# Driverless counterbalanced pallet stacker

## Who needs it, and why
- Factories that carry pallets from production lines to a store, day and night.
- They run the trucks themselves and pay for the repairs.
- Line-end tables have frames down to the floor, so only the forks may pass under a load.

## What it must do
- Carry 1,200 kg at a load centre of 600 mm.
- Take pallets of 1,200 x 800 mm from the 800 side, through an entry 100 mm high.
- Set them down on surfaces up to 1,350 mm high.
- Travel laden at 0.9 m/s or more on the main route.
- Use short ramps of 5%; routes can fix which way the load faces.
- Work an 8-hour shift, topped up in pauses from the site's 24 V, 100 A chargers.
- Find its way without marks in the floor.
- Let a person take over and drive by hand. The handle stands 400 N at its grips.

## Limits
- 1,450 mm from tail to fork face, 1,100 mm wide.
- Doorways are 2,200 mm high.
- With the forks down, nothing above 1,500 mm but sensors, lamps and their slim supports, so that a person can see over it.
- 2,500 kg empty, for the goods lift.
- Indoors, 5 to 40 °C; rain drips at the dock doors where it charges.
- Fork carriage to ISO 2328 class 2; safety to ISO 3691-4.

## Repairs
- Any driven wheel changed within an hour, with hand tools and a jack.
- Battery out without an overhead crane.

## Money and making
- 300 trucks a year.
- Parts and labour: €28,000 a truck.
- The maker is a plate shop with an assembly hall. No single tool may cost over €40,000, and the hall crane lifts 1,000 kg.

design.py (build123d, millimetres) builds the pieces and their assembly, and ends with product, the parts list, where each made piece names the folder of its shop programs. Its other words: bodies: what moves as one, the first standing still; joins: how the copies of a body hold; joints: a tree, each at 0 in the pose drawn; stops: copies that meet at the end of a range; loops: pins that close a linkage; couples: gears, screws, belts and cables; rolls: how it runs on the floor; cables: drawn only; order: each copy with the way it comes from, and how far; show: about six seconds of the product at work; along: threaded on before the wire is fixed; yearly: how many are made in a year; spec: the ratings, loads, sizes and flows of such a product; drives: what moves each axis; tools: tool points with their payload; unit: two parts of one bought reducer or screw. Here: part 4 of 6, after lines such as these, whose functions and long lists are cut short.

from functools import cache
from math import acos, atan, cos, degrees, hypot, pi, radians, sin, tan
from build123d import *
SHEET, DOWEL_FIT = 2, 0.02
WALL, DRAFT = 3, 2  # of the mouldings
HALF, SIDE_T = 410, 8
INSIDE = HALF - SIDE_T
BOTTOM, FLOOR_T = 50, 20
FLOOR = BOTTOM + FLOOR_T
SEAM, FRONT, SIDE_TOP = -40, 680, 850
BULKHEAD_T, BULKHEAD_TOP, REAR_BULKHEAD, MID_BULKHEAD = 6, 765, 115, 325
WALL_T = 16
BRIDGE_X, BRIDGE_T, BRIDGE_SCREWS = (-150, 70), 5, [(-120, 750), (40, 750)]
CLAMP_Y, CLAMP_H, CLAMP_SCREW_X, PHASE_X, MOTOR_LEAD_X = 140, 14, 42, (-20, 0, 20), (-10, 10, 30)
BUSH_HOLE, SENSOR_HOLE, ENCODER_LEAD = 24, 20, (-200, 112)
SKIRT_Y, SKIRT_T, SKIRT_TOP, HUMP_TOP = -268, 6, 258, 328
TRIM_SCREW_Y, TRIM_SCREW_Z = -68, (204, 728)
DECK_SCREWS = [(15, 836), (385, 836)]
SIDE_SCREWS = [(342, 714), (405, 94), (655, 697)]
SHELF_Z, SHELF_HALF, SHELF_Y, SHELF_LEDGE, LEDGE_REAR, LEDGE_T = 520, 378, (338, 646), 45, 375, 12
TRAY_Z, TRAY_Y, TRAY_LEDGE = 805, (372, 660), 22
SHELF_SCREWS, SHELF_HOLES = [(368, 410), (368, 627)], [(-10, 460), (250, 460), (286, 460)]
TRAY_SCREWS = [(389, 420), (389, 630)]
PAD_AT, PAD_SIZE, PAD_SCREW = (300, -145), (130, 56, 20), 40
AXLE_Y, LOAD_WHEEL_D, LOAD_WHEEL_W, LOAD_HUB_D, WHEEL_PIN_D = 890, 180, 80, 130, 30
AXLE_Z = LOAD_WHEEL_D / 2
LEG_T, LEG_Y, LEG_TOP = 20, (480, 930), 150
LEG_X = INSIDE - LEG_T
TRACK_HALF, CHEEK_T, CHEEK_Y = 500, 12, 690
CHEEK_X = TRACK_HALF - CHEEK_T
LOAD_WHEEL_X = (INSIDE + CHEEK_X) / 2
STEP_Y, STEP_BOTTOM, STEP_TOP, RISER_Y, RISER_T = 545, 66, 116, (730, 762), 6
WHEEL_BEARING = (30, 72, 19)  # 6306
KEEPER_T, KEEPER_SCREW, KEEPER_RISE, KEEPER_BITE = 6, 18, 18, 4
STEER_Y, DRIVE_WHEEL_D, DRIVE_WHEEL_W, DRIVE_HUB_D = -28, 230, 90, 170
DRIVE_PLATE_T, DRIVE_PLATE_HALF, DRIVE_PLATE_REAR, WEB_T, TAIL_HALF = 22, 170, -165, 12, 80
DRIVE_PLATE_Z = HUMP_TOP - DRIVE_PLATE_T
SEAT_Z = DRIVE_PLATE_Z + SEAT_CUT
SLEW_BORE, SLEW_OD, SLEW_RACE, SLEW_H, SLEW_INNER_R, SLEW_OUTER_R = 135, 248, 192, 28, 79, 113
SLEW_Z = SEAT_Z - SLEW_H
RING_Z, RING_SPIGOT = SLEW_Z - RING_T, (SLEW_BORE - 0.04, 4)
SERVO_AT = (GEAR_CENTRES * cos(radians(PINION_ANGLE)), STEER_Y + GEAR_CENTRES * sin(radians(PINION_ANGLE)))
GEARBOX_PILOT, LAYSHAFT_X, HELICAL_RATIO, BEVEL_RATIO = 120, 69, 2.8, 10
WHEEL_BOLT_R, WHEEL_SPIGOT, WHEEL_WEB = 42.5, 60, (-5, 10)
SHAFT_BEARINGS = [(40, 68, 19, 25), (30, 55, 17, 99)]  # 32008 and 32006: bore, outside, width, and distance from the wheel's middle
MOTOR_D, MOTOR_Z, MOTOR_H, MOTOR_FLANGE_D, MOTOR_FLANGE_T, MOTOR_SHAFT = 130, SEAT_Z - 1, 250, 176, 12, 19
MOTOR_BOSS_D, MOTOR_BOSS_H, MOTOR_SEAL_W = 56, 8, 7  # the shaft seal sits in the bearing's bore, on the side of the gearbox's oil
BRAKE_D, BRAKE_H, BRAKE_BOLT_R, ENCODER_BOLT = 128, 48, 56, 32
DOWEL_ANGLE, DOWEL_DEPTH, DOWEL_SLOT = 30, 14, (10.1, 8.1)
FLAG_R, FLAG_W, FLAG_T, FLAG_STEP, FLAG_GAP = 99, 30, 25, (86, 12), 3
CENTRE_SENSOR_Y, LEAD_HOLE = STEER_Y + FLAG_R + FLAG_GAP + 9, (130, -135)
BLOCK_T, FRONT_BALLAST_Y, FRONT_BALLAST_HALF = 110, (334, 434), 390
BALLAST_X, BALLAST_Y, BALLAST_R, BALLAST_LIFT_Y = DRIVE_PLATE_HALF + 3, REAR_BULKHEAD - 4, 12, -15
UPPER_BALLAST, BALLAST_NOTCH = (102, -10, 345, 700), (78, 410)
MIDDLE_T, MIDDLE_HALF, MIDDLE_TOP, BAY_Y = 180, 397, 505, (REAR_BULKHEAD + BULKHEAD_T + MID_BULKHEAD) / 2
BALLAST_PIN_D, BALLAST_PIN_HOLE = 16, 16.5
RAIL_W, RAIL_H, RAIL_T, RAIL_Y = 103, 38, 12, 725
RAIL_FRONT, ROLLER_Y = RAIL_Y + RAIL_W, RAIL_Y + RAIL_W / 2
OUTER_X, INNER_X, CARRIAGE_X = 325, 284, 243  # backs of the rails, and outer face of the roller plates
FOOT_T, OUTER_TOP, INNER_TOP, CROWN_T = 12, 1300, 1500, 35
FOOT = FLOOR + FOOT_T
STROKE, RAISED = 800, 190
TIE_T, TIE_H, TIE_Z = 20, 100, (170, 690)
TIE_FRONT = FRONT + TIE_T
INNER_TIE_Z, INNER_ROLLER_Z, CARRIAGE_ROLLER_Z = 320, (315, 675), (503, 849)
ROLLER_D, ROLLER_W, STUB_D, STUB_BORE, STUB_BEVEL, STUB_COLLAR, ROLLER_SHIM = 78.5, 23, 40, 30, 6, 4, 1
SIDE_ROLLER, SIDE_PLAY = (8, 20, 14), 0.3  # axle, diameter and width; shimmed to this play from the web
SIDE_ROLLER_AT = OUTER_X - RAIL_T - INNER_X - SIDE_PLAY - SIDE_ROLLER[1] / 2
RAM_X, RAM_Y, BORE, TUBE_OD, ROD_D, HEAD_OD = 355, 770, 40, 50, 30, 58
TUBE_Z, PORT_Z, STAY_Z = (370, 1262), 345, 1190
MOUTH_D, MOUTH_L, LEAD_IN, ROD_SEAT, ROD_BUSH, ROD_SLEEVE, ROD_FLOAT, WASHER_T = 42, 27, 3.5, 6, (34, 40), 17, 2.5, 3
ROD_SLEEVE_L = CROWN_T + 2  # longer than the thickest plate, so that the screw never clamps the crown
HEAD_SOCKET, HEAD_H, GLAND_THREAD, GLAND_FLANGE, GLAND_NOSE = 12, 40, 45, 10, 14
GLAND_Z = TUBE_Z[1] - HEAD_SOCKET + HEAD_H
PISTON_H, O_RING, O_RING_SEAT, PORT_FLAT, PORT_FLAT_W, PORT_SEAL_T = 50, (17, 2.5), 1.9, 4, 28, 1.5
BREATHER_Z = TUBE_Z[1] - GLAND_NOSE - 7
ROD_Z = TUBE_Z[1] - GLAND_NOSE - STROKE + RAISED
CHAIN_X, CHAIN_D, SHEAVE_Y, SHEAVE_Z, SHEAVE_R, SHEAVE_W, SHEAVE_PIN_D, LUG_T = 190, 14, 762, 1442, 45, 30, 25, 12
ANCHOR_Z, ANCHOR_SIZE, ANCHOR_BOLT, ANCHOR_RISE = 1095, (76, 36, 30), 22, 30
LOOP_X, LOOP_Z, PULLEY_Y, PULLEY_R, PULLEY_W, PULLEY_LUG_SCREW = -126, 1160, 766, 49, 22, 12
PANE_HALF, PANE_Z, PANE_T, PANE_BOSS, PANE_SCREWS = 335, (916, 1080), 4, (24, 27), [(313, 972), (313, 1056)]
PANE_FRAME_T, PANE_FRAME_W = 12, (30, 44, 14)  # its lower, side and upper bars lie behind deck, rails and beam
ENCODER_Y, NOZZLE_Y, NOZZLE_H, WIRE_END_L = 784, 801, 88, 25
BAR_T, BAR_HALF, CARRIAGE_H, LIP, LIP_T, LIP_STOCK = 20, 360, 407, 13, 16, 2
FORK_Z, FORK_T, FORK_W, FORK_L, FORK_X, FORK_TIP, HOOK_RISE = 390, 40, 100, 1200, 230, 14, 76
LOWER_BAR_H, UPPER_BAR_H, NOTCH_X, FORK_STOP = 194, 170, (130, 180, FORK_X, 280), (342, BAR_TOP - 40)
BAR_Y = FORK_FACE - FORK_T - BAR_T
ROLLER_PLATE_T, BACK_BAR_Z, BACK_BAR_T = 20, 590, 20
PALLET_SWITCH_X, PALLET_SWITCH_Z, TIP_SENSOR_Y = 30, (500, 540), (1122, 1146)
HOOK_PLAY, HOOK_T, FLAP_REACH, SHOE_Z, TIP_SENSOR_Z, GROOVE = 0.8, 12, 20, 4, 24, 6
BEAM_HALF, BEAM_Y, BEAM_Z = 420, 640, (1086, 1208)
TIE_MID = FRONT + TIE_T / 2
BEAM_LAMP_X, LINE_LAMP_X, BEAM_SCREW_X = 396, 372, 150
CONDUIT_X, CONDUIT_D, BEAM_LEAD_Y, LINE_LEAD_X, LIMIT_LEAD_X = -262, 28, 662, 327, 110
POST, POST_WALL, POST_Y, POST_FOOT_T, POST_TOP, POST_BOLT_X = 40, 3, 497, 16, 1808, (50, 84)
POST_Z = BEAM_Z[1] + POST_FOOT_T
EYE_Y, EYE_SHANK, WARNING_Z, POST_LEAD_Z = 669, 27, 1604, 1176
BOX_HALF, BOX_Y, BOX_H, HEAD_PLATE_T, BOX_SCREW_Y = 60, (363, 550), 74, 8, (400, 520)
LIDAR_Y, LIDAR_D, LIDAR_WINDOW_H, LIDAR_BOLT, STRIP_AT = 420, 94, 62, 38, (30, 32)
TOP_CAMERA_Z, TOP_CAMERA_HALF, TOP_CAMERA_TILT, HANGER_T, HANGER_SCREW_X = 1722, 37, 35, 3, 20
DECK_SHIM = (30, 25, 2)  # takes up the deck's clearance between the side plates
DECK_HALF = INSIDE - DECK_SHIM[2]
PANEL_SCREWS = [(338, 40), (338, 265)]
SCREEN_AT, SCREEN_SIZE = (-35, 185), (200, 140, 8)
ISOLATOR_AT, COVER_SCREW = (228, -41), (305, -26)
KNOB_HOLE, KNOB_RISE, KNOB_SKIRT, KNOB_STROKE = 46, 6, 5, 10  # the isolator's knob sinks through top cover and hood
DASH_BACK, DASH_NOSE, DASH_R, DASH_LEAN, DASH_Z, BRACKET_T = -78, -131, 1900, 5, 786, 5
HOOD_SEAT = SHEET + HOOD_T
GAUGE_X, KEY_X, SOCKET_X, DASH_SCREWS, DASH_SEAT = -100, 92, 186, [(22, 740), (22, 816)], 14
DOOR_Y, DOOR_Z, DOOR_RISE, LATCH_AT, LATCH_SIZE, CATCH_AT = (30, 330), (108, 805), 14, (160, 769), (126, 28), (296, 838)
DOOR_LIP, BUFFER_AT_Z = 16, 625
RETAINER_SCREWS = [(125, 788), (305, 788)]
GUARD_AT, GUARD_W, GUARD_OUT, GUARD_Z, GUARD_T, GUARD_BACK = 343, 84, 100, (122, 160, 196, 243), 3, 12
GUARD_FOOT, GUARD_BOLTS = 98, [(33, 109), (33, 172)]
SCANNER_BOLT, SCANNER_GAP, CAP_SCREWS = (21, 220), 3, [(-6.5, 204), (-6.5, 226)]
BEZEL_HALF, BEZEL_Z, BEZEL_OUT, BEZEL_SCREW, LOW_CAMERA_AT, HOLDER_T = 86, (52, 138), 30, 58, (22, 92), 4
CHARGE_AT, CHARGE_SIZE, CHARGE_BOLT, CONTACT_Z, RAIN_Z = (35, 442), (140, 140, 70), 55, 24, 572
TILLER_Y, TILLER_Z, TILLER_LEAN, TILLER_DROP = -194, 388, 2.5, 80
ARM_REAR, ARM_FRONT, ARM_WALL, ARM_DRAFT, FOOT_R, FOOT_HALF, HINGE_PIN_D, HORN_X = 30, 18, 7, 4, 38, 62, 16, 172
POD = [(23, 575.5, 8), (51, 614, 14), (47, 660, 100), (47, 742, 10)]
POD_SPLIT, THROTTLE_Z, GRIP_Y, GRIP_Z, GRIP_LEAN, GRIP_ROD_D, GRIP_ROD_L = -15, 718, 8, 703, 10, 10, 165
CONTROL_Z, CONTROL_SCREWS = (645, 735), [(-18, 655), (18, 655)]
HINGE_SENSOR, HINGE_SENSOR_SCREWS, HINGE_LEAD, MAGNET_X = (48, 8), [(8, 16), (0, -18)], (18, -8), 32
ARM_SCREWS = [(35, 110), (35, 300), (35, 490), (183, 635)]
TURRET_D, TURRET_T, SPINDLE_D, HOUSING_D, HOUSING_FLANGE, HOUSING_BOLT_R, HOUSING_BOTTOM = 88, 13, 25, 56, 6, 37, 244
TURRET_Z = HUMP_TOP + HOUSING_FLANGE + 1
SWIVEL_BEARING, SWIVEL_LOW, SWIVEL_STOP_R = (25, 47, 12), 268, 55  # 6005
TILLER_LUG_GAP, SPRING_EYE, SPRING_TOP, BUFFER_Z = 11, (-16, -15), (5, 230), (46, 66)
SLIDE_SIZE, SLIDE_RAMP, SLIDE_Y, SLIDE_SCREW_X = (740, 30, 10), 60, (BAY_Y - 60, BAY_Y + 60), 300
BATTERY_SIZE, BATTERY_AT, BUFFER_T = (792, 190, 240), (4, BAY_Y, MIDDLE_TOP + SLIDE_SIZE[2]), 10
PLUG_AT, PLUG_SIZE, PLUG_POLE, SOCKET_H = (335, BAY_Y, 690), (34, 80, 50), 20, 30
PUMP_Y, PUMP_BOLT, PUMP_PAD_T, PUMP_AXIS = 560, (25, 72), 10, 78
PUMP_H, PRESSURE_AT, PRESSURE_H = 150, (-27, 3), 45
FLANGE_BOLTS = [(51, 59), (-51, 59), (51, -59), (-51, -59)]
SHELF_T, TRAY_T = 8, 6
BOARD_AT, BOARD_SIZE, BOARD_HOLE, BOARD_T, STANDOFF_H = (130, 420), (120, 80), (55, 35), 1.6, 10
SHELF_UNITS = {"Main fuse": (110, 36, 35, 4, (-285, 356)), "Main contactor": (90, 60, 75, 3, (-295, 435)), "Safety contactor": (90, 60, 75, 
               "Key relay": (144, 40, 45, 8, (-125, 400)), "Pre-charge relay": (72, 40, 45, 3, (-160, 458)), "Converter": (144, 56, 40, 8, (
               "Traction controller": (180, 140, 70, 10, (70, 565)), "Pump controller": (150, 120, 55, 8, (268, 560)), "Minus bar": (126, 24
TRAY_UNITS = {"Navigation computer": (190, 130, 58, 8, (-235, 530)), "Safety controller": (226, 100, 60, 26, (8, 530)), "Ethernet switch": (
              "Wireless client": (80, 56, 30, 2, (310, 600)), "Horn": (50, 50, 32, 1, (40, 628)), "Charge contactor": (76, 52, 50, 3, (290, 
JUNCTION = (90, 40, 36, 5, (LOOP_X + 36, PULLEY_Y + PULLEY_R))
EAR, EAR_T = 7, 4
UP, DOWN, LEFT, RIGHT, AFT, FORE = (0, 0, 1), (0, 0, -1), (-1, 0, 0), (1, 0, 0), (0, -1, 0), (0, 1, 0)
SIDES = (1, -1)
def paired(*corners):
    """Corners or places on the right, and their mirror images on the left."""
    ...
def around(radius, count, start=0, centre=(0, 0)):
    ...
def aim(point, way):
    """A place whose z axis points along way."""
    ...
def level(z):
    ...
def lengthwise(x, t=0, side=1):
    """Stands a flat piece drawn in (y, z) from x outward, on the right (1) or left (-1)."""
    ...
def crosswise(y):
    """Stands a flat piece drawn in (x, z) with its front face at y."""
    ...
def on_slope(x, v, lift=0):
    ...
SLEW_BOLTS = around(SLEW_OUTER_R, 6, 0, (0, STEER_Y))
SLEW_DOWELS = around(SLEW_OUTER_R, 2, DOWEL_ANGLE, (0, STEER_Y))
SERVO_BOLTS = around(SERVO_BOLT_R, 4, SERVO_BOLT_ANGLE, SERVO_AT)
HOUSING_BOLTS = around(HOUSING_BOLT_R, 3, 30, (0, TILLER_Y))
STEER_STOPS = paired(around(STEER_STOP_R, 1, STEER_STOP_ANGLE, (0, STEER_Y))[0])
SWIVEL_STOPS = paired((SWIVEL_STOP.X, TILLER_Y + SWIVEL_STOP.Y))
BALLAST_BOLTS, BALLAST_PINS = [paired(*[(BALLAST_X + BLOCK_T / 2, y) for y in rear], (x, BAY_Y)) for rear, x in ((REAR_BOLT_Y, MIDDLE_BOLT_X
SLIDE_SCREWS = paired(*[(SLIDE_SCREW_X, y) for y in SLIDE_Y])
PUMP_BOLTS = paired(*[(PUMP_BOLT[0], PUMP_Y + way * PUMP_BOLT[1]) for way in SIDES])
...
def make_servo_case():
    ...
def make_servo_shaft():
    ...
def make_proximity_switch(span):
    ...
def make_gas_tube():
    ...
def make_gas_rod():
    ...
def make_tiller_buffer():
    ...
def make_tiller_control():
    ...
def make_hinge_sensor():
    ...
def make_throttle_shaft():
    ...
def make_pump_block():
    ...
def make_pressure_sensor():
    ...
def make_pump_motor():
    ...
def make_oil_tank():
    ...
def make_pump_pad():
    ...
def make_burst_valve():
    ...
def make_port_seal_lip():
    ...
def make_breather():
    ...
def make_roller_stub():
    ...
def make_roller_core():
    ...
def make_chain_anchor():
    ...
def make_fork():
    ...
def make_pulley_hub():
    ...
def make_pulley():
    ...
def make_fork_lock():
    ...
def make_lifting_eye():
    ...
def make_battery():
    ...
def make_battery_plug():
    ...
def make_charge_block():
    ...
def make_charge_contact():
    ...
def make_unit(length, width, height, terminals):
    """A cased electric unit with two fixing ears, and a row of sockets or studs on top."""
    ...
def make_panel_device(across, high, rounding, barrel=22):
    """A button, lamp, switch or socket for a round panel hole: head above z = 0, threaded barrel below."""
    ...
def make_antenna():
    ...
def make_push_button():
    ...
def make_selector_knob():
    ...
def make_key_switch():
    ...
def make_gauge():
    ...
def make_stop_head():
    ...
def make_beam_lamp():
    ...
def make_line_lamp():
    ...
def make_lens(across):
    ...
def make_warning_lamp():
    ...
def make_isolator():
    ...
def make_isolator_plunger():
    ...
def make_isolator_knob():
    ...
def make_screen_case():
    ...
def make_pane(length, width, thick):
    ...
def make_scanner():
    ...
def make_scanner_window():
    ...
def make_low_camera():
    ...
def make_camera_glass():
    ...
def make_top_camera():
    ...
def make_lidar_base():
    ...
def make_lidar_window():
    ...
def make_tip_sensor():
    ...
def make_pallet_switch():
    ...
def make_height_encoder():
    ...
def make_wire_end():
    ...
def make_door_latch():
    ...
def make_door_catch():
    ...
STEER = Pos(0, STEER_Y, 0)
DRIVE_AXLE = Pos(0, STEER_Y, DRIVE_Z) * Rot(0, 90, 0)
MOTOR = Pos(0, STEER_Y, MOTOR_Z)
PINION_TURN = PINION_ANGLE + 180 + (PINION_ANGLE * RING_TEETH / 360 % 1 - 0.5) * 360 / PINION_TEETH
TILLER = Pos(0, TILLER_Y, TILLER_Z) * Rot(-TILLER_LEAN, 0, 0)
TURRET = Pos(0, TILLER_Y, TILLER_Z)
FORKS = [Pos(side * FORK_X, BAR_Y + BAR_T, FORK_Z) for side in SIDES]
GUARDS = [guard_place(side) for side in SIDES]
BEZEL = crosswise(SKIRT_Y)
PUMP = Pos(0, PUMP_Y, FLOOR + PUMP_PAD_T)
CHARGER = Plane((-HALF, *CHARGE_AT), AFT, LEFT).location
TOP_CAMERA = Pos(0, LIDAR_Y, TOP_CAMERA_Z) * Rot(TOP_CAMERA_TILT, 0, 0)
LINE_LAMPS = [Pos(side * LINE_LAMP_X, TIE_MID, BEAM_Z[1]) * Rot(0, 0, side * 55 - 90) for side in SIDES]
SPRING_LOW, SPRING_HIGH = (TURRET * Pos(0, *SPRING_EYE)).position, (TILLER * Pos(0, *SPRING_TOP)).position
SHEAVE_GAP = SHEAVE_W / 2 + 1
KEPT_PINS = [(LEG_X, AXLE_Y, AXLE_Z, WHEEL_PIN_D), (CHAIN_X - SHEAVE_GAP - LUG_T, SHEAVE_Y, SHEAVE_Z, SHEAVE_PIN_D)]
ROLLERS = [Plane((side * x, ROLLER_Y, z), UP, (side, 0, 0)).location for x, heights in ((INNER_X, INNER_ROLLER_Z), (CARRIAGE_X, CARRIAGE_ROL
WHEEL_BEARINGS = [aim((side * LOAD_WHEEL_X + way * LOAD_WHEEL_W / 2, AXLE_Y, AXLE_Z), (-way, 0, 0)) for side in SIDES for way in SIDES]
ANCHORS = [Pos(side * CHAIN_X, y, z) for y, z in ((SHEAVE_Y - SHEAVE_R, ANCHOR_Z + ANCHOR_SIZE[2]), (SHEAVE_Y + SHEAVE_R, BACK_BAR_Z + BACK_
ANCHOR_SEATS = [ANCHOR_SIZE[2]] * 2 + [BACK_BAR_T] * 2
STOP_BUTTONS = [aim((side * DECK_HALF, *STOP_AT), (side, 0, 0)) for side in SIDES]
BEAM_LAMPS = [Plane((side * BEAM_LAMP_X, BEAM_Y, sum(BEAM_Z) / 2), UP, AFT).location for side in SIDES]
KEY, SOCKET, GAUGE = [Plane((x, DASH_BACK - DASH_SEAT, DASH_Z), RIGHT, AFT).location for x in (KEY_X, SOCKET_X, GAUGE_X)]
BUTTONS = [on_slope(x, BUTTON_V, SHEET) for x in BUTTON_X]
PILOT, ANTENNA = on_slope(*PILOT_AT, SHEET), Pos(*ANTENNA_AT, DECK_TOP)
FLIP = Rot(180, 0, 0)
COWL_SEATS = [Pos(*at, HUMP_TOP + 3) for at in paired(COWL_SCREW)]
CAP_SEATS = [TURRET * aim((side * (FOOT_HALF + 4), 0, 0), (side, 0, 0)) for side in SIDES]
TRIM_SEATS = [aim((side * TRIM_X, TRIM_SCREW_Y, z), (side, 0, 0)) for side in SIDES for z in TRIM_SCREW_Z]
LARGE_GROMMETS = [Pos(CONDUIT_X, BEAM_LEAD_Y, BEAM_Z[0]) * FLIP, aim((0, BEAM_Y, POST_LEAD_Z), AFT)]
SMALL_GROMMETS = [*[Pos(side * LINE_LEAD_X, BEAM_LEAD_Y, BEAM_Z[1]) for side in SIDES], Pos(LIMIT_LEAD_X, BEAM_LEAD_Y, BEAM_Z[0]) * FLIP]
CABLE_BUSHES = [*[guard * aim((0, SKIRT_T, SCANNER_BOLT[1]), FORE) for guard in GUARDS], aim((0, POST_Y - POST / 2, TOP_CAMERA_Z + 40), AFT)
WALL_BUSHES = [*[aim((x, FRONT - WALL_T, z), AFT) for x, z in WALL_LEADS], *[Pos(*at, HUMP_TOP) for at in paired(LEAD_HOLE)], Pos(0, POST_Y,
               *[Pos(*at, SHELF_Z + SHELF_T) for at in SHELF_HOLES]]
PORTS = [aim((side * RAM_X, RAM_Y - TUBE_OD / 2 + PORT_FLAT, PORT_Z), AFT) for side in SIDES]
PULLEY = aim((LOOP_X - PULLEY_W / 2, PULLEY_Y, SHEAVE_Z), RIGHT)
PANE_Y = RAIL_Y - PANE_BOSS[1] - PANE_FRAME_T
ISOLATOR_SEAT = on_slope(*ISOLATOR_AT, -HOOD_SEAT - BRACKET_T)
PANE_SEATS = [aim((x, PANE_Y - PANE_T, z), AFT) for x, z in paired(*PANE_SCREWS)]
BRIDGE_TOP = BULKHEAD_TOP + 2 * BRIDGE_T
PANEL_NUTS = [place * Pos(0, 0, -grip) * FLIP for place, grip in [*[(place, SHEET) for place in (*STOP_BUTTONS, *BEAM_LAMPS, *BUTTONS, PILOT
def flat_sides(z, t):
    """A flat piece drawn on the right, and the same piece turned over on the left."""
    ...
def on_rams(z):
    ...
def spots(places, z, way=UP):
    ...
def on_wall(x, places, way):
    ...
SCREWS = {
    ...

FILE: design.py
    "Ballast bolt, thread lock": ("ISO10642", 16, 55, spots(BALLAST_BOLTS, BOTTOM, DOWN)),
    "Side screw": ("ISO7380", 6, 8, on_wall(HALF, SIDE_SCREWS, RIGHT)),
    "Wheel keeper screw, thread lock": ("ISO4762", 8, 20, [place for side in SIDES for place in on_wall(side * (LEG_X - KEEPER_T), keeper_screws(AXLE_Y, AXLE_Z, WHEEL_PIN_D), (-side, 0, 0))]),
    "Wheel bolt, thread lock": ("ISO4762", 10, 25, [DRIVE_AXLE * place for place in spots(around(WHEEL_BOLT_R, 5), WHEEL_WEB[0], DOWN)]),
    "Gearbox bolt, thread lock": ("ISO4762", 10, 55, [STEER * place for place in spots(around(SLEW_INNER_R, 4, 45), MOTOR_Z - 11)]),
    "Slewing bolt, thread lock": ("ISO4762", 10, 40, spots(SLEW_BOLTS, HUMP_TOP)),
    "Motor screw": ("ISO4762", 8, 30, [MOTOR * place for place in spots(MOTOR_SCREWS[2:], MOTOR_FLANGE_T)]),
    "Flag screw": ("ISO4762", 8, 55, [MOTOR * place for place in spots(MOTOR_SCREWS[:2], MOTOR_FLANGE_T + FLAG_T)]),
    "Brake screw": ("ISO4762", 6, 60, [MOTOR * place for place in spots(around(BRAKE_BOLT_R, 3, 30), MOTOR_H + BRAKE_H)]),
    "Encoder screw": ("ISO4762", 4, 10, [MOTOR * place for place in spots(paired((ENCODER_BOLT, 0)), MOTOR_H + BRAKE_H + 3)]),
    "Servo screw": ("ISO4762", 6, 20, spots(SERVO_BOLTS, HUMP_TOP + 8)),
    "Pinion screw, thread lock": ("ISO4762", 8, 20, spots([SERVO_AT], RING_Z - WASHER_T, DOWN)),
    "Stop screw": ("ISO4762", 10, 16, spots(STEER_STOPS + SWIVEL_STOPS, HUMP_TOP)),
    "Centre sensor screw": ("ISO4762", 6, 30, spots(paired((26, CENTRE_SENSOR_Y)), HUMP_TOP + 16)),
    "Swivel screw": ("ISO10642", 6, 20, spots(HOUSING_BOLTS, HUMP_TOP + HOUSING_FLANGE)),
    "Cowl screw": ("ISO7380", 6, 16, [seat * level(1) for seat in COWL_SEATS]),
    "Cap screw": ("ISO7380", 6, 12, [seat * level(1) for seat in CAP_SEATS]),
    "Arm cover screw, nylon patch": ("ISO7380", 4, 10, [TILLER * aim((x, ARM_FRONT + SHEET, z), FORE) for x, z in (*paired(*ARM_SCREWS), *CONTROL_SCREWS)]),
    "Hinge sensor screw": ("ISO4762", 3, 10, [TURRET * place for place in on_wall(TILLER_LUG_GAP / 2 + LUG_T + HINGE_SENSOR[1] / 2, HINGE_SENSOR_SCREWS, RIGHT)]),
    "Pod screw": ("ISO7380", 4, 10, [TILLER * aim((0, -ARM_REAR, 698), AFT)]),
    "Mast bolt": ("ISO4762", 16, 35, [aim((x, FRONT - WALL_T, z), AFT) for x, z in MAST_BOLTS]),
    "Anchor bolt": ("ISO4762", 12, 55, [aim((x, TIE_FRONT + ANCHOR_SIZE[1], z), FORE) for x, z in ANCHOR_BOLTS]),
    "Sheave keeper screw, thread lock": ("ISO4762", 8, 16, [place for side in SIDES for place in on_wall(side * (CHAIN_X - SHEAVE_GAP - LUG_T - KEEPER_T), keeper_screws(SHEAVE_Y, SHEAVE_Z, SHEAVE_PIN_D), (-side, 0, 0))]),
    "Cylinder screw, thread lock": ("ISO4762", 8, 16, [place * FLIP for place in on_rams(FLOOR - 2)]),
    "Piston screw, thread lock": ("ISO4762", 12, 70, [place * FLIP for place in on_rams(ROD_Z - PISTON_H - WASHER_T)]),
    "Rod screw, thread lock": ("ISO4762", 12, 65, on_rams(INNER_TOP + ROD_SLEEVE_L + WASHER_T)),
    "Pulley screw, thread lock": ("ISO4762", 10, 35, [PULLEY * FLIP]),
    "Pulley lug screw, thread lock": ("ISO10642", 6, 50, spots(PULLEY_LUG_SCREWS, INNER_TOP + CROWN_T)),
    "Pane screw, nylon patch": ("ISO7380", 6, 30, [seat * level(1) for seat in PANE_SEATS]),
    "Fork stop screw, thread lock": ("ISO4762", 12, 16, [aim((x, BAR_Y + BAR_T, z), FORE) for x, z in paired(FORK_STOP)]),
    "Height encoder screw, thread lock": ("ISO4762", 6, 12, spots(ENCODER_SCREWS, FOOT + 4)),
    "Pallet switch screw": ("ISO4762", 5, 30, [aim((x, BAR_Y, z), AFT) for x, z in paired(*[(PALLET_SWITCH_X, z) for z in PALLET_SWITCH_Z])]),
    "Junction screw": ("ISO4762", 5, 10, spots(ears(JUNCTION), BACK_BAR_Z + BACK_BAR_T + EAR_T)),
    "Tip sensor screw": ("ISO4762", 5, 16, [fork * aim((0, y, TIP_SENSOR_Z - 10), DOWN) for fork in FORKS for y in TIP_SENSOR_Y]),
    "Bridge screw": ("ISO7380", 6, 12, [aim((x, y, z), way) for y, way in ((REAR_BULKHEAD - BRIDGE_T, AFT), (MID_BULKHEAD + BULKHEAD_T + BRIDGE_T, FORE)) for x, z in BRIDGE_SCREWS]),
    "Clamp screw": ("ISO4762", 5, 20, spots(CLAMP_SCREWS, BRIDGE_TOP + CLAMP_H)),
    "Service cover screw": ("ISO7380", 6, 10, on_wall(-HALF - SHEET, SERVICE_SCREWS, LEFT)),
    "Beam screw": ("ISO7380", 6, 16, spots(paired((BEAM_SCREW_X, TIE_MID)), BEAM_Z[0], DOWN)),
    "Limit switch screw": ("ISO4762", 6, 30, spots(LIMIT_SCREWS, BEAM_Z[0] - 16, DOWN)),
    "Post bolt": ("ISO4762", 10, 35, spots(paired(*[(x, TIE_MID) for x in POST_BOLT_X]), POST_Z)),
    "Lidar screw": ("ISO4762", 5, 16, spots(LIDAR_BOLTS, POST_TOP, DOWN)),
    "Hanger screw": ("ISO4762", 5, 10, spots(paired((HANGER_SCREW_X, LIDAR_Y)), POST_TOP - HANGER_T, DOWN)),
    "Top camera screw": ("ISO4762", 5, 10, [aim((side * (TOP_CAMERA_HALF + HANGER_T), LIDAR_Y, TOP_CAMERA_Z), (side, 0, 0)) for side in SIDES]),
    "Head cover screw": ("ISO7380", 4, 10, [aim((side * BOX_HALF, y, POST_TOP + HEAD_PLATE_T / 2), (side, 0, 0)) for side in SIDES for y in BOX_SCREW_Y]),
    "Warning lamp screw": ("ISO4762", 6, 12, [aim((0, POST_Y - POST / 2 + POST_WALL, WARNING_Z), FORE)]),
    "Guard bolt": ("ISO7380", 6, 20, [guard * aim((x, -GUARD_BACK, z), AFT) for guard in GUARDS for x, z in paired(*GUARD_BOLTS)]),
    "Scanner screw": ("ISO10642", 5, 20, [guard * aim((x, 0, z), FORE) for guard in GUARDS for x, z in paired(SCANNER_BOLT)]),
    "Guard cap screw": ("ISO7380", 5, 12, [guard * place for guard in GUARDS for side in SIDES for place in on_wall(side * GUARD_W / 2, CAP_SCREWS, (side, 0, 0))]),
    "Bezel screw": ("ISO7380", 5, 12, [BEZEL * Pos(x, LOW_CAMERA_AT[1] + 25, SHEET + HOLDER_T) for x in (BEZEL_SCREW, -BEZEL_SCREW)]),
    "Low camera screw": ("ISO10642", 3, 8, [BEZEL * Pos(LOW_CAMERA_AT[0] + way * 22.5, LOW_CAMERA_AT[1], SHEET) * FLIP for way in SIDES]),
    "Charger screw": ("ISO4762", 8, 20, on_wall(-HALF - 12, CHARGE_BOLTS, LEFT)),
    "Contact screw": ("ISO10642", 5, 16, [CHARGER * place for place in spots(CONTACT_SCREWS, CHARGE_SIZE[2])]),
    "Rain hood screw": ("ISO7380", 6, 10, on_wall(-HALF - GUARD_T, RAIN_SCREWS, LEFT)),
    "Slide screw, nylon patch": ("ISO10642", 6, 20, spots(SLIDE_SCREWS, BATTERY_AT[2] - 1)),
    "Retainer screw": ("ISO7380", 8, 14, on_wall(HALF + BULKHEAD_T, RETAINER_SCREWS, RIGHT)),
    "Latch screw": ("ISO7380", 6, 10, on_wall(HALF + DOOR_RISE - 4, [LATCH_AT], RIGHT)),
    "Catch screw": ("ISO7380", 6, 20, on_wall(HALF + DOOR_RISE - 1, [CATCH_AT], RIGHT)),
    "Pump screw": ("ISO4762", 8, 30, spots(PUMP_BOLTS, FLOOR + PUMP_PAD_T + 8)),
    "Pump flange screw": ("ISO4762", 6, 16, [PUMP * aim((side * 46, y, PUMP_AXIS + z), (side, 0, 0)) for side in SIDES for y, z in FLANGE_BOLTS]),
    "Shelf screw": ("ISO4762", 6, 20, spots(paired(*SHELF_SCREWS), SHELF_Z + SHELF_T)),
    "Tray screw": ("ISO7380", 6, 16, spots(paired(*TRAY_SCREWS), TRAY_Z + TRAY_T)),
    "Controller screw": ("ISO4762", 5, 12, spots([at for unit in SHELF_UNITS.values() for at in ears(unit)], SHELF_Z + SHELF_T + EAR_T)),
    "Electronics screw": ("ISO4762", 5, 10, spots([at for unit in TRAY_UNITS.values() for at in ears(unit)], TRAY_Z + TRAY_T + EAR_T)),
    "Board screw": ("ISO4762", 3, 6, [Pos(*BOARD_AT, 0) * place for place in spots(BOARD_HOLES, TRAY_Z + TRAY_T + STANDOFF_H + BOARD_T)]),
    "Deck screw": ("ISO7380", 6, 20, [place for side in SIDES for place in on_wall(side * HALF, DECK_SCREWS, (side, 0, 0))]),
    "Panel screw": ("ISO7380", 5, 8, [on_slope(x, v, SHEET) for x, v in paired(*PANEL_SCREWS)]),
    "Screen screw": ("ISO4762", 4, 8, [on_slope(SCREEN_AT[0] + way * (SCREEN_SIZE[0] / 2 - 7), SCREEN_AT[1]) * FLIP for way in SIDES]),
    "Top cover screw": ("ISO7380", 5, 12, [on_slope(x, v) for x, v in paired(COVER_SCREW)]),
    "Dash screw, nylon patch": ("ISO4762", 5, 8, [aim((x, DASH_BACK - WALL, z), AFT) for x, z in paired(*DASH_SCREWS)]),
    "Trim screw": ("ISO7380", 6, 10, [seat * level(1) for seat in TRIM_SEATS]),
}


def screws(name):
    standard, d, length, places = SCREWS[name]
    return [place * make_screw(standard, d, length) for place in places]


def shaft_bearing(inside, outside, width, at):
    return level(at) * make_ring(inside + 0.1, outside, width)


def unit(name):
    *sizes, (x, y) = {**SHELF_UNITS, **TRAY_UNITS}[name]
    return Pos(x, y, SHELF_Z + SHELF_T if name in SHELF_UNITS else TRAY_Z + TRAY_T) * make_unit(*sizes)


if __name__ == "__main__":
    IN_FORK = Plane.YZ.location
    OUTWARD = [(side, (side, 0, 0)) for side in SIDES]
    RISER_ANGLE = degrees(atan((LEG_TOP - STEP_TOP) / (RISER_Y[1] - RISER_Y[0])))
    assembly = Compound(children=[
        level(BOTTOM) * make_floor(),  # Floor-1
        lengthwise(INSIDE) * make_right_side(),  # Right side-1
        lengthwise(-HALF) * make_left_side(),  # Left side-1
        *[crosswise(y + BULKHEAD_T) * make_bulkhead() for y in (REAR_BULKHEAD, MID_BULKHEAD)],  # Bulkhead
        crosswise(FRONT) * make_front_wall(),  # Front wall-1
        lengthwise(HALF, SHEET, -1) * make_service_cover(),  # Service cover-1
        level(BRIDGE_TOP) * Rot(0, 180, 0) * make_cable_bridge(),  # Cable bridge-1
        make_skirt(),  # Skirt-1
        level(DRIVE_PLATE_Z) * make_drive_plate(),  # Drive plate-1
        *[lengthwise(DRIVE_PLATE_HALF - WEB_T - 4, WEB_T, side) * make_drive_web() for side in SIDES],  # Drive web
        *[level(z) * lengthwise(INSIDE - BULKHEAD_T, BULKHEAD_T, side) * make_trim_tab() for side in SIDES for z in TRIM_SCREW_Z],  # Trim tab
        *[place * make_shelf_ledge() for place in flat_sides(SHELF_Z - LEDGE_T, LEDGE_T)],  # Shelf ledge
        *[place * make_tray_ledge() for place in flat_sides(TRAY_Z - LEDGE_T, LEDGE_T)],  # Tray ledge
        *[lengthwise(LEG_X, LEG_T, side) * make_leg() for side in SIDES],  # Leg
        *[lengthwise(CHEEK_X, CHEEK_T, side) * make_wheel_cheek() for side in SIDES],  # Wheel cheek
        *[place * make_wheel_step() for place in flat_sides(STEP_BOTTOM, STEP_TOP - STEP_BOTTOM)],  # Wheel step
        *[Pos(x, RISER_Y[0] + RISER_T, STEP_TOP) * Rot(RISER_ANGLE, 0, 0) * make_wheel_riser() for x in (INSIDE, -CHEEK_X)],  # Wheel riser
        Plane((HALF, sum(DOOR_Y), DOOR_Z[0] - 2 * SHEET), AFT, UP).location * make_door_rail(),  # Door rail-1
        *[Pos(side * PAD_AT[0], PAD_AT[1], BOTTOM) * Rot(0, 0, side * 45) * FLIP * make_anti_tip_pad() for side in SIDES],  # Anti-tip pad
        *[lengthwise(BALLAST_X, BLOCK_T, side) * make_inner_ballast() for side in SIDES],  # Inner ballast
        *[lengthwise(BALLAST_X + BLOCK_T, BLOCK_T, side) * make_outer_ballast() for side in SIDES],  # Outer ballast
        *[Pos(x, 0, 0) * crosswise(UPPER_BALLAST[1]) * make_upper_ballast() for x in (UPPER_BALLAST[0], -BALLAST_X)],  # Upper ballast
        crosswise(BAY_Y + MIDDLE_T / 2) * make_middle_ballast(),  # Middle ballast-1
        *[place * make_tail_ballast() for place in flat_sides(FLOOR, BLOCK_T)],  # Tail ballast
        level(FLOOR) * make_front_ballast(),  # Front ballast-1
        *[place * make_dowel(BALLAST_PIN_D, 2 * FLOOR_T) for place in spots(BALLAST_PINS, BOTTOM)],  # Ballast pin

        *[aim((side * LOAD_WHEEL_X, AXLE_Y, AXLE_Z), way) * make_load_hub() for side, way in OUTWARD],  # Load wheel hub
        *[aim((side * LOAD_WHEEL_X, AXLE_Y, AXLE_Z), way) * make_tyre(LOAD_WHEEL_D, LOAD_HUB_D, LOAD_WHEEL_W) for side, way in OUTWARD],  # Load tyre
        *[aim((side * LOAD_WHEEL_X, AXLE_Y, AXLE_Z), way) * make_bearing_spacer() for side, way in OUTWARD],  # Bearing spacer
        *[place * make_race(*WHEEL_BEARING, False) for place in WHEEL_BEARINGS],  # Wheel bearing inner ring
        *[place * make_race(*WHEEL_BEARING, True) for place in WHEEL_BEARINGS],  # Wheel bearing outer ring
        *[place * FLIP * make_ring(30.2, 42, 2.5) for place in WHEEL_BEARINGS],  # Wheel shim
        *[aim((side * LEG_X, AXLE_Y, AXLE_Z), way) * make_wheel_pin() for side, way in OUTWARD],  # Wheel pin
        *[Pos(0, y, z + d / 2 - KEEPER_BITE) * lengthwise(x - KEEPER_T, KEEPER_T, side) * make_keeper() for x, y, z, d in KEPT_PINS for side in SIDES],  # Keeper

        DRIVE_AXLE * make_drive_hub(),  # Drive wheel hub-1
        DRIVE_AXLE * make_tyre(DRIVE_WHEEL_D, DRIVE_HUB_D, DRIVE_WHEEL_W),  # Drive tyre-1
        STEER * make_gearbox_case(),  # Gearbox case-1
        STEER * make_gearbox_pinion(),  # Gearbox pinion-1
        STEER * Pos(LAYSHAFT_X, 0, 0) * make_gearbox_layshaft(),  # Gearbox layshaft-1
        DRIVE_AXLE * make_gearbox_output(),  # Gearbox wheel shaft-1
        DRIVE_AXLE * shaft_bearing(*SHAFT_BEARINGS[0]),  # Gearbox sealed bearing-1
        DRIVE_AXLE * shaft_bearing(*SHAFT_BEARINGS[1]),  # Gearbox tail bearing-1
        STEER * level(RING_Z) * make_ring_gear(),  # Ring gear-1
        STEER * level(SLEW_Z) * make_slew_inner(),  # Slewing inner ring-1
        STEER * level(SLEW_Z) * make_slew_outer(),  # Slewing outer ring-1
        *[place * make_dowel(8, 32) for place in spots(SLEW_DOWELS, SEAT_Z - DOWEL_DEPTH)],  # Slewing dowel
        MOTOR * make_motor_case(),  # Traction motor case-1
        MOTOR * make_motor_stator(),  # Traction motor stator-1
        MOTOR * make_motor_rotor(),  # Traction motor rotor-1
        *[MOTOR * level(z) * make_ring(MOTOR_SHAFT + 0.06, 40, 12) for z in (-0.1, MOTOR_H - 15.9)],  # Traction motor bearing
        MOTOR * level(-MOTOR_BOSS_H) * make_ring(MOTOR_SHAFT, 40, MOTOR_SEAL_W),  # Traction motor seal-1
        MOTOR * level(MOTOR_FLANGE_T) * make_steering_flag(),  # Steering flag-1
        MOTOR * level(MOTOR_H) * make_brake_body(),  # Brake body-1
        MOTOR * level(MOTOR_H) * make_brake_disc(),  # Brake disc-1
        MOTOR * level(MOTOR_H + BRAKE_H) * make_motor_encoder(),  # Traction encoder-1
        Pos(*SERVO_AT, HUMP_TOP) * make_servo_case(),  # Steering servo-1
        Pos(*SERVO_AT, HUMP_TOP) * Rot(0, 0, PINION_TURN) * make_servo_shaft(),  # Steering servo shaft-1
        Pos(*SERVO_AT, RING_Z) * Rot(0, 0, PINION_TURN) * make_steering_pinion(),  # Steering pinion-1
        Pos(*SERVO_AT, RING_Z - WASHER_T) * make_ring(8.4, 30, WASHER_T),  # Pinion washer-1
        Pos(0, CENTRE_SENSOR_Y, HUMP_TOP) * make_proximity_switch(52),  # Steering centre sensor-1

        Pos(0, TILLER_Y, HUMP_TOP) * make_swivel_housing(),  # Swivel housing-1
        *[Pos(0, TILLER_Y, z) * make_ring(SWIVEL_BEARING[0], 32, SWIVEL_BEARING[2]) for z in (TURRET_Z - 1 - SWIVEL_BEARING[2], SWIVEL_LOW)],  # Swivel bearing inner ring
        *[Pos(0, TILLER_Y, z) * make_ring(32, *SWIVEL_BEARING[1:]) for z in (TURRET_Z - 1 - SWIVEL_BEARING[2], SWIVEL_LOW)],  # Swivel bearing outer ring
        Pos(0, TILLER_Y, SWIVEL_LOW + SWIVEL_BEARING[2]) * make_swivel_spacer(),  # Swivel spacer-1
        Pos(0, TILLER_Y, TURRET_Z) * make_turret(),  # Turret-1
        Pos(0, TILLER_Y, SWIVEL_LOW - 10) * make_nut(24, 30, 10),  # Turret nut-1
        Pos(0, TILLER_Y, HOUSING_BOTTOM) * make_ring(14, SWIVEL_BEARING[1] - 0.1, 10),  # Tiller angle sensor-1
        Pos(0, TILLER_Y, HOUSING_BOTTOM + 10.5) * make_ring(12, 22, 1.5),  # Tiller magnet-1
        *[TURRET * lengthwise(TILLER_LUG_GAP / 2, LUG_T, side) * make_tiller_lug() for side in SIDES],  # Tiller lug
        *[TILLER * Pos(x, 0, 0) * make_tiller_buffer() for x in (TILLER_LUG_GAP / 2, -TILLER_LUG_GAP / 2 - LUG_T)],  # Tiller buffer
        TURRET * Rot(0, 90, 0) * make_hinge_pin(),  # Hinge pin-1
        *[TURRET * aim((side * (FOOT_HALF + 1), 0, 0), way) * make_hinge_cap() for side, way in OUTWARD],  # Hinge cap
        *[TILLER * aim((side * 38, 0, 0), way) * make_ring(HINGE_PIN_D + 0.03, HINGE_PIN_D + 2, 20) for side, way in OUTWARD],  # Hinge bush
        TILLER * make_tiller_arm(),  # Tiller arm-1
        TILLER * crosswise(ARM_FRONT + SHEET) * make_arm_cover(),  # Arm cover-1
        Plane(SPRING_HIGH, SPRING_LOW - SPRING_HIGH, RIGHT).location * make_gas_tube(),  # Gas spring tube-1
        Plane(SPRING_LOW, SPRING_HIGH - SPRING_LOW, RIGHT).location * make_gas_rod(),  # Gas spring rod-1
        aim(SPRING_LOW - (16, 0, 0), RIGHT) * make_rod(8, 32),  # Lower spring pin-1

        aim(SPRING_HIGH - (40, 0, 0), RIGHT) * make_rod(8, 80),  # Upper spring pin-1
        *[aim(SPRING_HIGH + (side * 5.5, 0, 0), way) * make_ring(8.2, 12, 24) for side, way in OUTWARD],  # Spring sleeve
        TILLER * make_pod_body(),  # Pod body-1
        TILLER * make_pod_face(),  # Pod face-1
        TILLER * make_tiller_control(),  # Tiller control-1
        TURRET * lengthwise(TILLER_LUG_GAP / 2 + LUG_T) * make_hinge_sensor(),  # Hinge sensor-1
        TILLER * aim((MAGNET_X, 0, 0), LEFT) * make_ring(HINGE_PIN_D + 2, 30, 3),  # Hinge magnet-1
        TILLER * Plane((0, POD_SPLIT, THROTTLE_Z), UP, RIGHT).location * make_throttle_shaft(),  # Throttle shaft-1
        *[TILLER * Plane((side * 48, POD_SPLIT, THROTTLE_Z), UP, way).location * make_throttle_wing() for side, way in OUTWARD],  # Throttle wing
        TILLER * Pos(0, POD_SPLIT, POD[-1][1] + 3) * make_belly_button(),  # Belly button-1
        *[TILLER * place * make_grip() for place in GRIPS],  # Grip
        *[TILLER * place * level(-28) * make_grip_rod() for place in GRIPS],  # Grip rod
        Pos(0, TILLER_Y, HUMP_TOP) * make_tiller_cowl(),  # Tiller cowl-1

        level(FLOOR) * make_mast_foot(),  # Mast foot-1
        *[Pos(side * OUTER_X, ROLLER_Y, FOOT) * Rot(0, 0, side * 90) * make_outer_rail() for side in SIDES],  # Outer rail
        *[level(z) * crosswise(TIE_FRONT) * make_mast_tie() for z in TIE_Z],  # Mast tie
        crosswise(TIE_FRONT) * make_top_tie(),  # Top tie-1
        *[Pos(side * (OUTER_X - RAIL_H / 2), 0, z + 10) * crosswise(RAIL_Y) * make_tie_spacer() for z in (*TIE_Z, BEAM_Z[0] + 10) for side in SIDES],  # Tie spacer
        *[place * Rot(0, 0, turn) * make_cylinder_stay() for place, turn in zip(on_rams(STAY_Z), (0, 180))],  # Cylinder stay
        *[Pos(side * INNER_X, ROLLER_Y, FOOT + RAISED) * Rot(0, 0, side * 90) * make_inner_rail() for side in SIDES],  # Inner rail
        level(INNER_TIE_Z) * crosswise(RAIL_Y) * make_inner_tie(),  # Inner tie-1
        level(INNER_TOP) * make_mast_crown(),  # Mast crown-1
        *[Pos(0, SHEAVE_Y, SHEAVE_Z) * lengthwise(x, LUG_T, side) * make_sheave_lug() for side in SIDES for x in (CHAIN_X - SHEAVE_GAP - LUG_T, CHAIN_X + SHEAVE_GAP)],  # Sheave lug
        Pos(0, PULLEY_Y, SHEAVE_Z) * lengthwise(LOOP_X + PULLEY_W / 2) * make_pulley_lug(),  # Pulley lug-1
        PULLEY * make_pulley_hub(),  # Cable pulley hub-1
        PULLEY * make_pulley(),  # Cable pulley-1
        *[aim((x, RAIL_Y, z), AFT) * make_pane_boss() for x, z in paired(*PANE_SCREWS)],  # Pane boss
        crosswise(PANE_Y + PANE_FRAME_T) * make_pane_frame(),  # Pane frame-1
        crosswise(PANE_Y) * make_guard_pane(),  # Guard pane-1
        *[seat * make_collar_bush(PANE_T) for seat in PANE_SEATS],  # Pane bush
        *[aim((side * CHAIN_X, SHEAVE_Y, SHEAVE_Z), way) * make_sheave() for side, way in OUTWARD],  # Sheave
        *[aim((side * (CHAIN_X - SHEAVE_W / 2), SHEAVE_Y, SHEAVE_Z), way) * make_ring(SHEAVE_PIN_D + 0.02, 28, SHEAVE_W) for side, way in OUTWARD],  # Sheave bush
        *[aim((side * (CHAIN_X - SHEAVE_GAP - LUG_T), SHEAVE_Y, SHEAVE_Z), way) * make_sheave_pin() for side, way in OUTWARD],  # Sheave pin
        *[place * make_roller_stub() for place in ROLLERS],  # Roller stub
        *[place * level(STUB_COLLAR - ROLLER_SHIM) * make_ring(STUB_D + 0.2, 50, ROLLER_SHIM) for place in ROLLERS],  # Roller shim
        *[place * level(STUB_COLLAR) * make_roller_core() for place in ROLLERS],  # Guide roller inner ring
        *[place * level(STUB_COLLAR) * make_race(STUB_D, ROLLER_D, ROLLER_W, True) for place in ROLLERS],  # Guide roller
        *[place * aim((0, -SIDE_ROLLER[2] / 2, SIDE_ROLLER_AT), FORE) * make_ring(SIDE_ROLLER[0] + 0.06, *SIDE_ROLLER[1:]) for place in ROLLERS],  # Side roller
        *[Pos(side * CHAIN_X, TIE_FRONT, ANCHOR_Z) * IN_FORK * make_anchor_block() for side in SIDES],  # Anchor block
        *[place * level(ANCHOR_RISE) * make_chain_anchor() for place in ANCHORS],  # Chain anchor
        *[place * make_nut(16, 24, 8) for place in ANCHORS],  # Anchor lock nut
        *[place * level(-seat) * FLIP * make_nut(16, 24, 14.8) for place, seat in zip(ANCHORS, ANCHOR_SEATS)],  # Anchor nut
        *[place * make_cylinder_base() for place in on_rams(FOOT)],  # Cylinder base
        *[place * make_ring(8.4, 24, 2) for place in on_rams(FLOOR - 2)],  # Cylinder washer
        *[place * make_cylinder_tube() for place in on_rams(TUBE_Z[0])],  # Cylinder tube
        *[place * make_cylinder_head() for place in on_rams(TUBE_Z[1] - HEAD_SOCKET)],  # Cylinder head
        *[place * make_gland() for place in on_rams(GLAND_Z)],  # Gland
        *[place * make_ring(ROD_D, 38, 5) for place in on_rams(GLAND_Z + GLAND_FLANGE - 5)],  # Rod wiper
        *[place * make_ring(ROD_D + 0.06, *ROD_BUSH) for place in on_rams(GLAND_Z + GLAND_FLANGE - 5 - ROD_BUSH[1])],  # Rod bush
        *[place * make_piston_rod() for place in on_rams(ROD_Z - ROD_SEAT)],  # Piston rod
        *[place * make_ring(12.5, ROD_SLEEVE, ROD_SLEEVE_L) for place in on_rams(INNER_TOP)],  # Rod sleeve
        *[place * make_ring(13, 37, WASHER_T) for z in (INNER_TOP - WASHER_T, INNER_TOP + ROD_SLEEVE_L) for place in on_rams(z)],  # Rod washer
        *[place * make_piston() for place in on_rams(ROD_Z)],  # Piston
        *[place * make_o_ring() for place in on_rams(ROD_Z - ROD_SEAT - O_RING_SEAT / 2)],  # Piston O-ring
        *[place * make_ring(30, BORE + 1.5, 7) for place in on_rams(ROD_Z - PISTON_H + 0.2)],  # Piston seal
        *[place * make_ring(35, BORE - 0.16, 15) for place in on_rams(ROD_Z - PISTON_H + 7.2)],  # Piston guide ring
        *[place * make_ring(13, 37, WASHER_T) for place in on_rams(ROD_Z - PISTON_H - WASHER_T)],  # Piston washer
        *[place * make_ring(19.3, 24, PORT_SEAL_T) for place in PORTS],  # Port seal ring
        *[place * make_port_seal_lip() for place in PORTS],  # Port seal lip
        *[place * level(PORT_SEAL_T) * make_burst_valve() for place in PORTS],  # Hose-burst valve
        *[place * aim((0, TUBE_OD / 2, 0), FORE) * make_breather() for place in on_rams(BREATHER_Z)],  # Breather
        Pos(0, ENCODER_Y, FOOT) * make_height_encoder(),  # Height encoder-1
        Pos(0, NOZZLE_Y, BACK_BAR_Z) * make_wire_end(),  # Wire end-1
        Pos(sum(x for x, _ in LIMIT_SCREWS) / 2, TIE_MID, BEAM_Z[0] - 16) * make_proximity_switch(LIMIT_SCREWS[1][0] - LIMIT_SCREWS[0][0]),  # Lift limit switch-1

        crosswise(BAR_Y + BAR_T) * make_upper_bar(),  # Upper carriage bar-1
        crosswise(BAR_Y + BAR_T) * make_lower_bar(),  # Lower carriage bar-1
        *[lengthwise(CARRIAGE_X - ROLLER_PLATE_T, ROLLER_PLATE_T, side) * make_roller_plate() for side in SIDES],  # Roller plate
        level(BACK_BAR_Z) * make_back_bar(),  # Back bar-1
        *[place * IN_FORK * make_fork() for place in FORKS],  # Fork
        *[place * Pos(0, -LIP_T / 2, HOOK_RISE + CARRIAGE_H + 35) * make_fork_lock() for place in FORKS],  # Fork lock pin
        *[place * level(TIP_SENSOR_Z) * make_tip_sensor() for place in FORKS],  # Fork tip sensor
        *[Pos(side * PALLET_SWITCH_X, BAR_Y + BAR_T, 0) * make_pallet_switch() for side in SIDES],  # Pallet switch
        Pos(*JUNCTION[4], BACK_BAR_Z + BACK_BAR_T) * make_unit(*JUNCTION[:4]),  # Junction box-1

        Plane((0, BEAM_Y, 0), RIGHT, FORE).location * make_beam(),  # Beam-1
        *[lengthwise(BEAM_HALF - SHEET, SHEET, side) * make_beam_cap() for side in SIDES],  # Beam cap
        *[place * make_beam_lamp() for place in BEAM_LAMPS],  # Beam lamp
        *[place * make_line_lamp() for place in LINE_LAMPS],  # Line lamp
        *[place * level(42) * Rot(0, 108, 0) * level(22) * make_lens(52) for place in LINE_LAMPS],  # Line lamp lens
        level(BEAM_Z[1]) * make_post_foot(),  # Post foot-1
        Pos(0, POST_Y, POST_Z) * make_post(),  # Post-1
        Pos(0, POST_Y + POST / 2, POST_Z) * lengthwise(-BULKHEAD_T / 2) * make_post_gusset(),  # Post gusset-1
        Pos(0, EYE_Y, POST_Z) * make_lifting_eye(),  # Lifting eye-1
        level(POST_TOP) * make_head_plate(),  # Head plate-1
        level(POST_TOP + BOX_H - 2) * Rot(0, 180, 0) * make_head_cover(),  # Head cover-1
        Pos(0, LIDAR_Y, POST_TOP + HEAD_PLATE_T) * make_lidar_base(),  # Lidar base-1
        Pos(0, LIDAR_Y, POST_TOP + BOX_H - 6) * make_lidar_window(),  # Lidar window-1
        Pos(0, LIDAR_Y, POST_TOP + BOX_H - 6 + LIDAR_WINDOW_H) * make_rod(LIDAR_D - 4, 8),  # Lidar cap-1
        level(POST_TOP + STRIP_AT[1]) * crosswise(BOX_Y[0]) * make_pane(76, 12, 3),  # Status strip-1
        *[Pos(0, LIDAR_Y, POST_TOP) * Rot(0, 0, turn) * FLIP * make_camera_hanger() for turn in (0, 180)],  # Camera hanger
        TOP_CAMERA * make_top_camera(),  # Top camera-1
        aim((0, POST_Y - POST / 2, WARNING_Z), AFT) * make_warning_lamp(),  # Warning lamp-1
        aim((0, POST_Y - POST / 2 - 44, WARNING_Z), AFT) * make_lens(62),  # Warning lamp lens-1

        make_hood(),  # Hood-1
        make_dash(),  # Dash-1
        make_right_trim(),  # Right trim-1
        make_left_trim(),  # Left trim-1
        on_slope(0, 0, -SHEET) * make_top_cover(),  # Top cover-1
        make_deck(),  # Deck-1
        *[lengthwise(DECK_HALF - SHEET, SHEET, side) * make_deck_cheek() for side in SIDES],  # Deck cheek
        *[Pos(0, *at) * lengthwise(DECK_HALF, DECK_SHIM[2], side) * make_slotted_shim() for side in SIDES for at in DECK_SCREWS],  # Deck shim
        make_dash_bracket(),  # Dash bracket-1
        *[aim((side * (DECK_HALF - SHEET), *at), (-side, 0, 0)) * make_clinch_nut(6, 8.7, 11, 4) for side in SIDES for at in DECK_SCREWS],  # Cheek nut
        *[on_slope(x, v, -SHEET) * FLIP * make_clinch_nut(5, 6.4, 8.7, 2) for x, v in paired(*PANEL_SCREWS)],  # Deck nut
        on_slope(0, 0) * make_deck_panel(),  # Deck panel-1
        on_slope(*SCREEN_AT, SHEET) * make_screen_case(),  # Touch screen-1
        on_slope(*SCREEN_AT, SHEET + SCREEN_SIZE[2] - 1) * make_pane(160, 100, 1),  # Touch screen glass-1
        *[place * make_panel_device(30, 10, 2) for place in BUTTONS[:2]],  # Selector switch
        *[place * level(10) * Rot(0, 0, turn) * make_selector_knob() for place, turn in zip(BUTTONS, (-45, 45))],  # Selector knob
        BUTTONS[2] * make_push_button(),  # Push button-1
        PILOT * make_panel_device(28, 9, 7),  # Pilot lamp-1
        ANTENNA * make_antenna(),  # Antenna-1
        *[place * make_panel_device(60, 4, 1) for place in STOP_BUTTONS],  # Stop button
        *[place * level(4) * make_stop_head() for place in STOP_BUTTONS],  # Stop button head
        KEY * make_key_switch(),  # Key switch-1
        SOCKET * make_panel_device(38, 16, 5),  # Service socket-1
        GAUGE * make_gauge(),  # Battery gauge-1
        GAUGE * level(-WALL) * FLIP * make_ring(30, 38, 6),  # Gauge nut-1
        *[place * make_ring(22, 29, 6) for place in PANEL_NUTS],  # Panel nut
        ISOLATOR_SEAT * make_isolator(),  # Isolator-1
        ISOLATOR_SEAT * make_isolator_plunger(),  # Isolator plunger-1
        on_slope(*ISOLATOR_AT, -HOOD_SEAT) * make_nut(16, 22, 4),  # Isolator nut-1
        on_slope(*ISOLATOR_AT, KNOB_RISE) * make_isolator_knob(),  # Isolator knob-1
        Plane((HALF + DOOR_RISE, 0, 0), AFT, LEFT).location * make_battery_door(),  # Battery door-1
        lengthwise(HALF) * make_battery_retainer(),  # Battery retainer-1
        *[Pos(0, BAY_Y, BUFFER_AT_Z) * lengthwise(x) * make_battery_buffer() for x in (HALF - BUFFER_T, -INSIDE)],  # Battery buffer
        Pos(0, *LATCH_AT) * lengthwise(HALF + DOOR_RISE) * make_door_latch(),  # Door latch-1
        Pos(0, *CATCH_AT) * lengthwise(HALF) * make_door_catch(),  # Door catch-1
        *[place * crosswise(0) * make_guard_back() for place in GUARDS],  # Guard back
        *[place * level(GUARD_Z[3]) * Rot(0, 180, 0) * make_guard_cap() for place in GUARDS],  # Guard cap
        *[place * level(GUARD_Z[0]) * make_guard_tray() for place in GUARDS],  # Guard tray
        *[place * Pos(0, -GUARD_BACK, GUARD_Z[2]) * make_scanner() for place in GUARDS],  # Safety scanner
        *[place * Pos(0, -GUARD_BACK - 44, GUARD_Z[2]) * make_scanner_window() for place in GUARDS],  # Safety scanner window
        BEZEL * make_camera_bezel(),  # Camera bezel-1
        BEZEL * level(SHEET) * make_camera_holder(),  # Camera holder-1
        BEZEL * Pos(*LOW_CAMERA_AT, SHEET + HOLDER_T) * make_low_camera(),  # Low camera-1
        BEZEL * Pos(*LOW_CAMERA_AT, SHEET + HOLDER_T + 18) * make_camera_glass(),  # Low camera window-1
        CHARGER * make_charge_block(),  # Charging block-1
        *[CHARGER * Pos(0, way * CONTACT_Z, CHARGE_SIZE[2] - 6) * make_charge_contact() for way in SIDES],  # Charging contact
        Pos(-HALF, CHARGE_AT[0], RAIN_Z - GUARD_T) * Rot(0, 0, 90) * make_rain_hood(),  # Rain hood-1

        *[seat * make_collar_bush(WALL) for seat in COWL_SEATS + CAP_SEATS + TRIM_SEATS],  # Collar bush
        *[place * make_grommet(CONDUIT_D, 22, SHEET, 0.8) for place in LARGE_GROMMETS],  # Large grommet
        *[place * make_grommet(10, 4.5, SHEET, 0.8) for place in SMALL_GROMMETS],  # Small grommet
        *[place * make_grommet(SENSOR_HOLE, 16, SKIRT_T, 0) for place in CABLE_BUSHES],  # Cable bush
        *[place * make_grommet(BUSH_HOLE, 18, WALL_T, 0) for place in WALL_BUSHES],  # Wall bush
        Plane((LOOP_X, TIE_FRONT, LOOP_Z), RIGHT, FORE).location * make_cable_gland(),  # Cable gland-1
        crosswise(FRONT) * make_entry_liner(),  # Entry liner-1
        Pos(0, CLAMP_Y, BRIDGE_TOP) * make_cable_clamp(),  # Cable clamp-1

        *[Pos(0, y, MIDDLE_TOP) * make_battery_slide() for y in SLIDE_Y],  # Battery slide
        Pos(*BATTERY_AT) * make_battery(),  # Battery-1
        Pos(*PLUG_AT) * make_battery_plug(),  # Battery plug-1
        *[Pos(0, PUMP_Y + way * PUMP_BOLT[1], FLOOR) * make_pump_pad() for way in SIDES],  # Pump pad
        PUMP * make_pump_block(),  # Pump block-1
        PUMP * Pos(*PRESSURE_AT, PUMP_H) * make_pressure_sensor(),  # Pressure sensor-1
        PUMP * Plane((40, 0, PUMP_AXIS), FORE, RIGHT).location * make_pump_motor(),  # Pump motor-1
        PUMP * Plane((-40, 0, PUMP_AXIS), AFT, LEFT).location * make_oil_tank(),  # Oil tank-1
        level(SHELF_Z) * make_heat_plate(),  # Heat plate-1
        level(TRAY_Z) * make_electronics_tray(),  # Electronics tray-1
        unit("Traction controller"),  # Traction controller-1
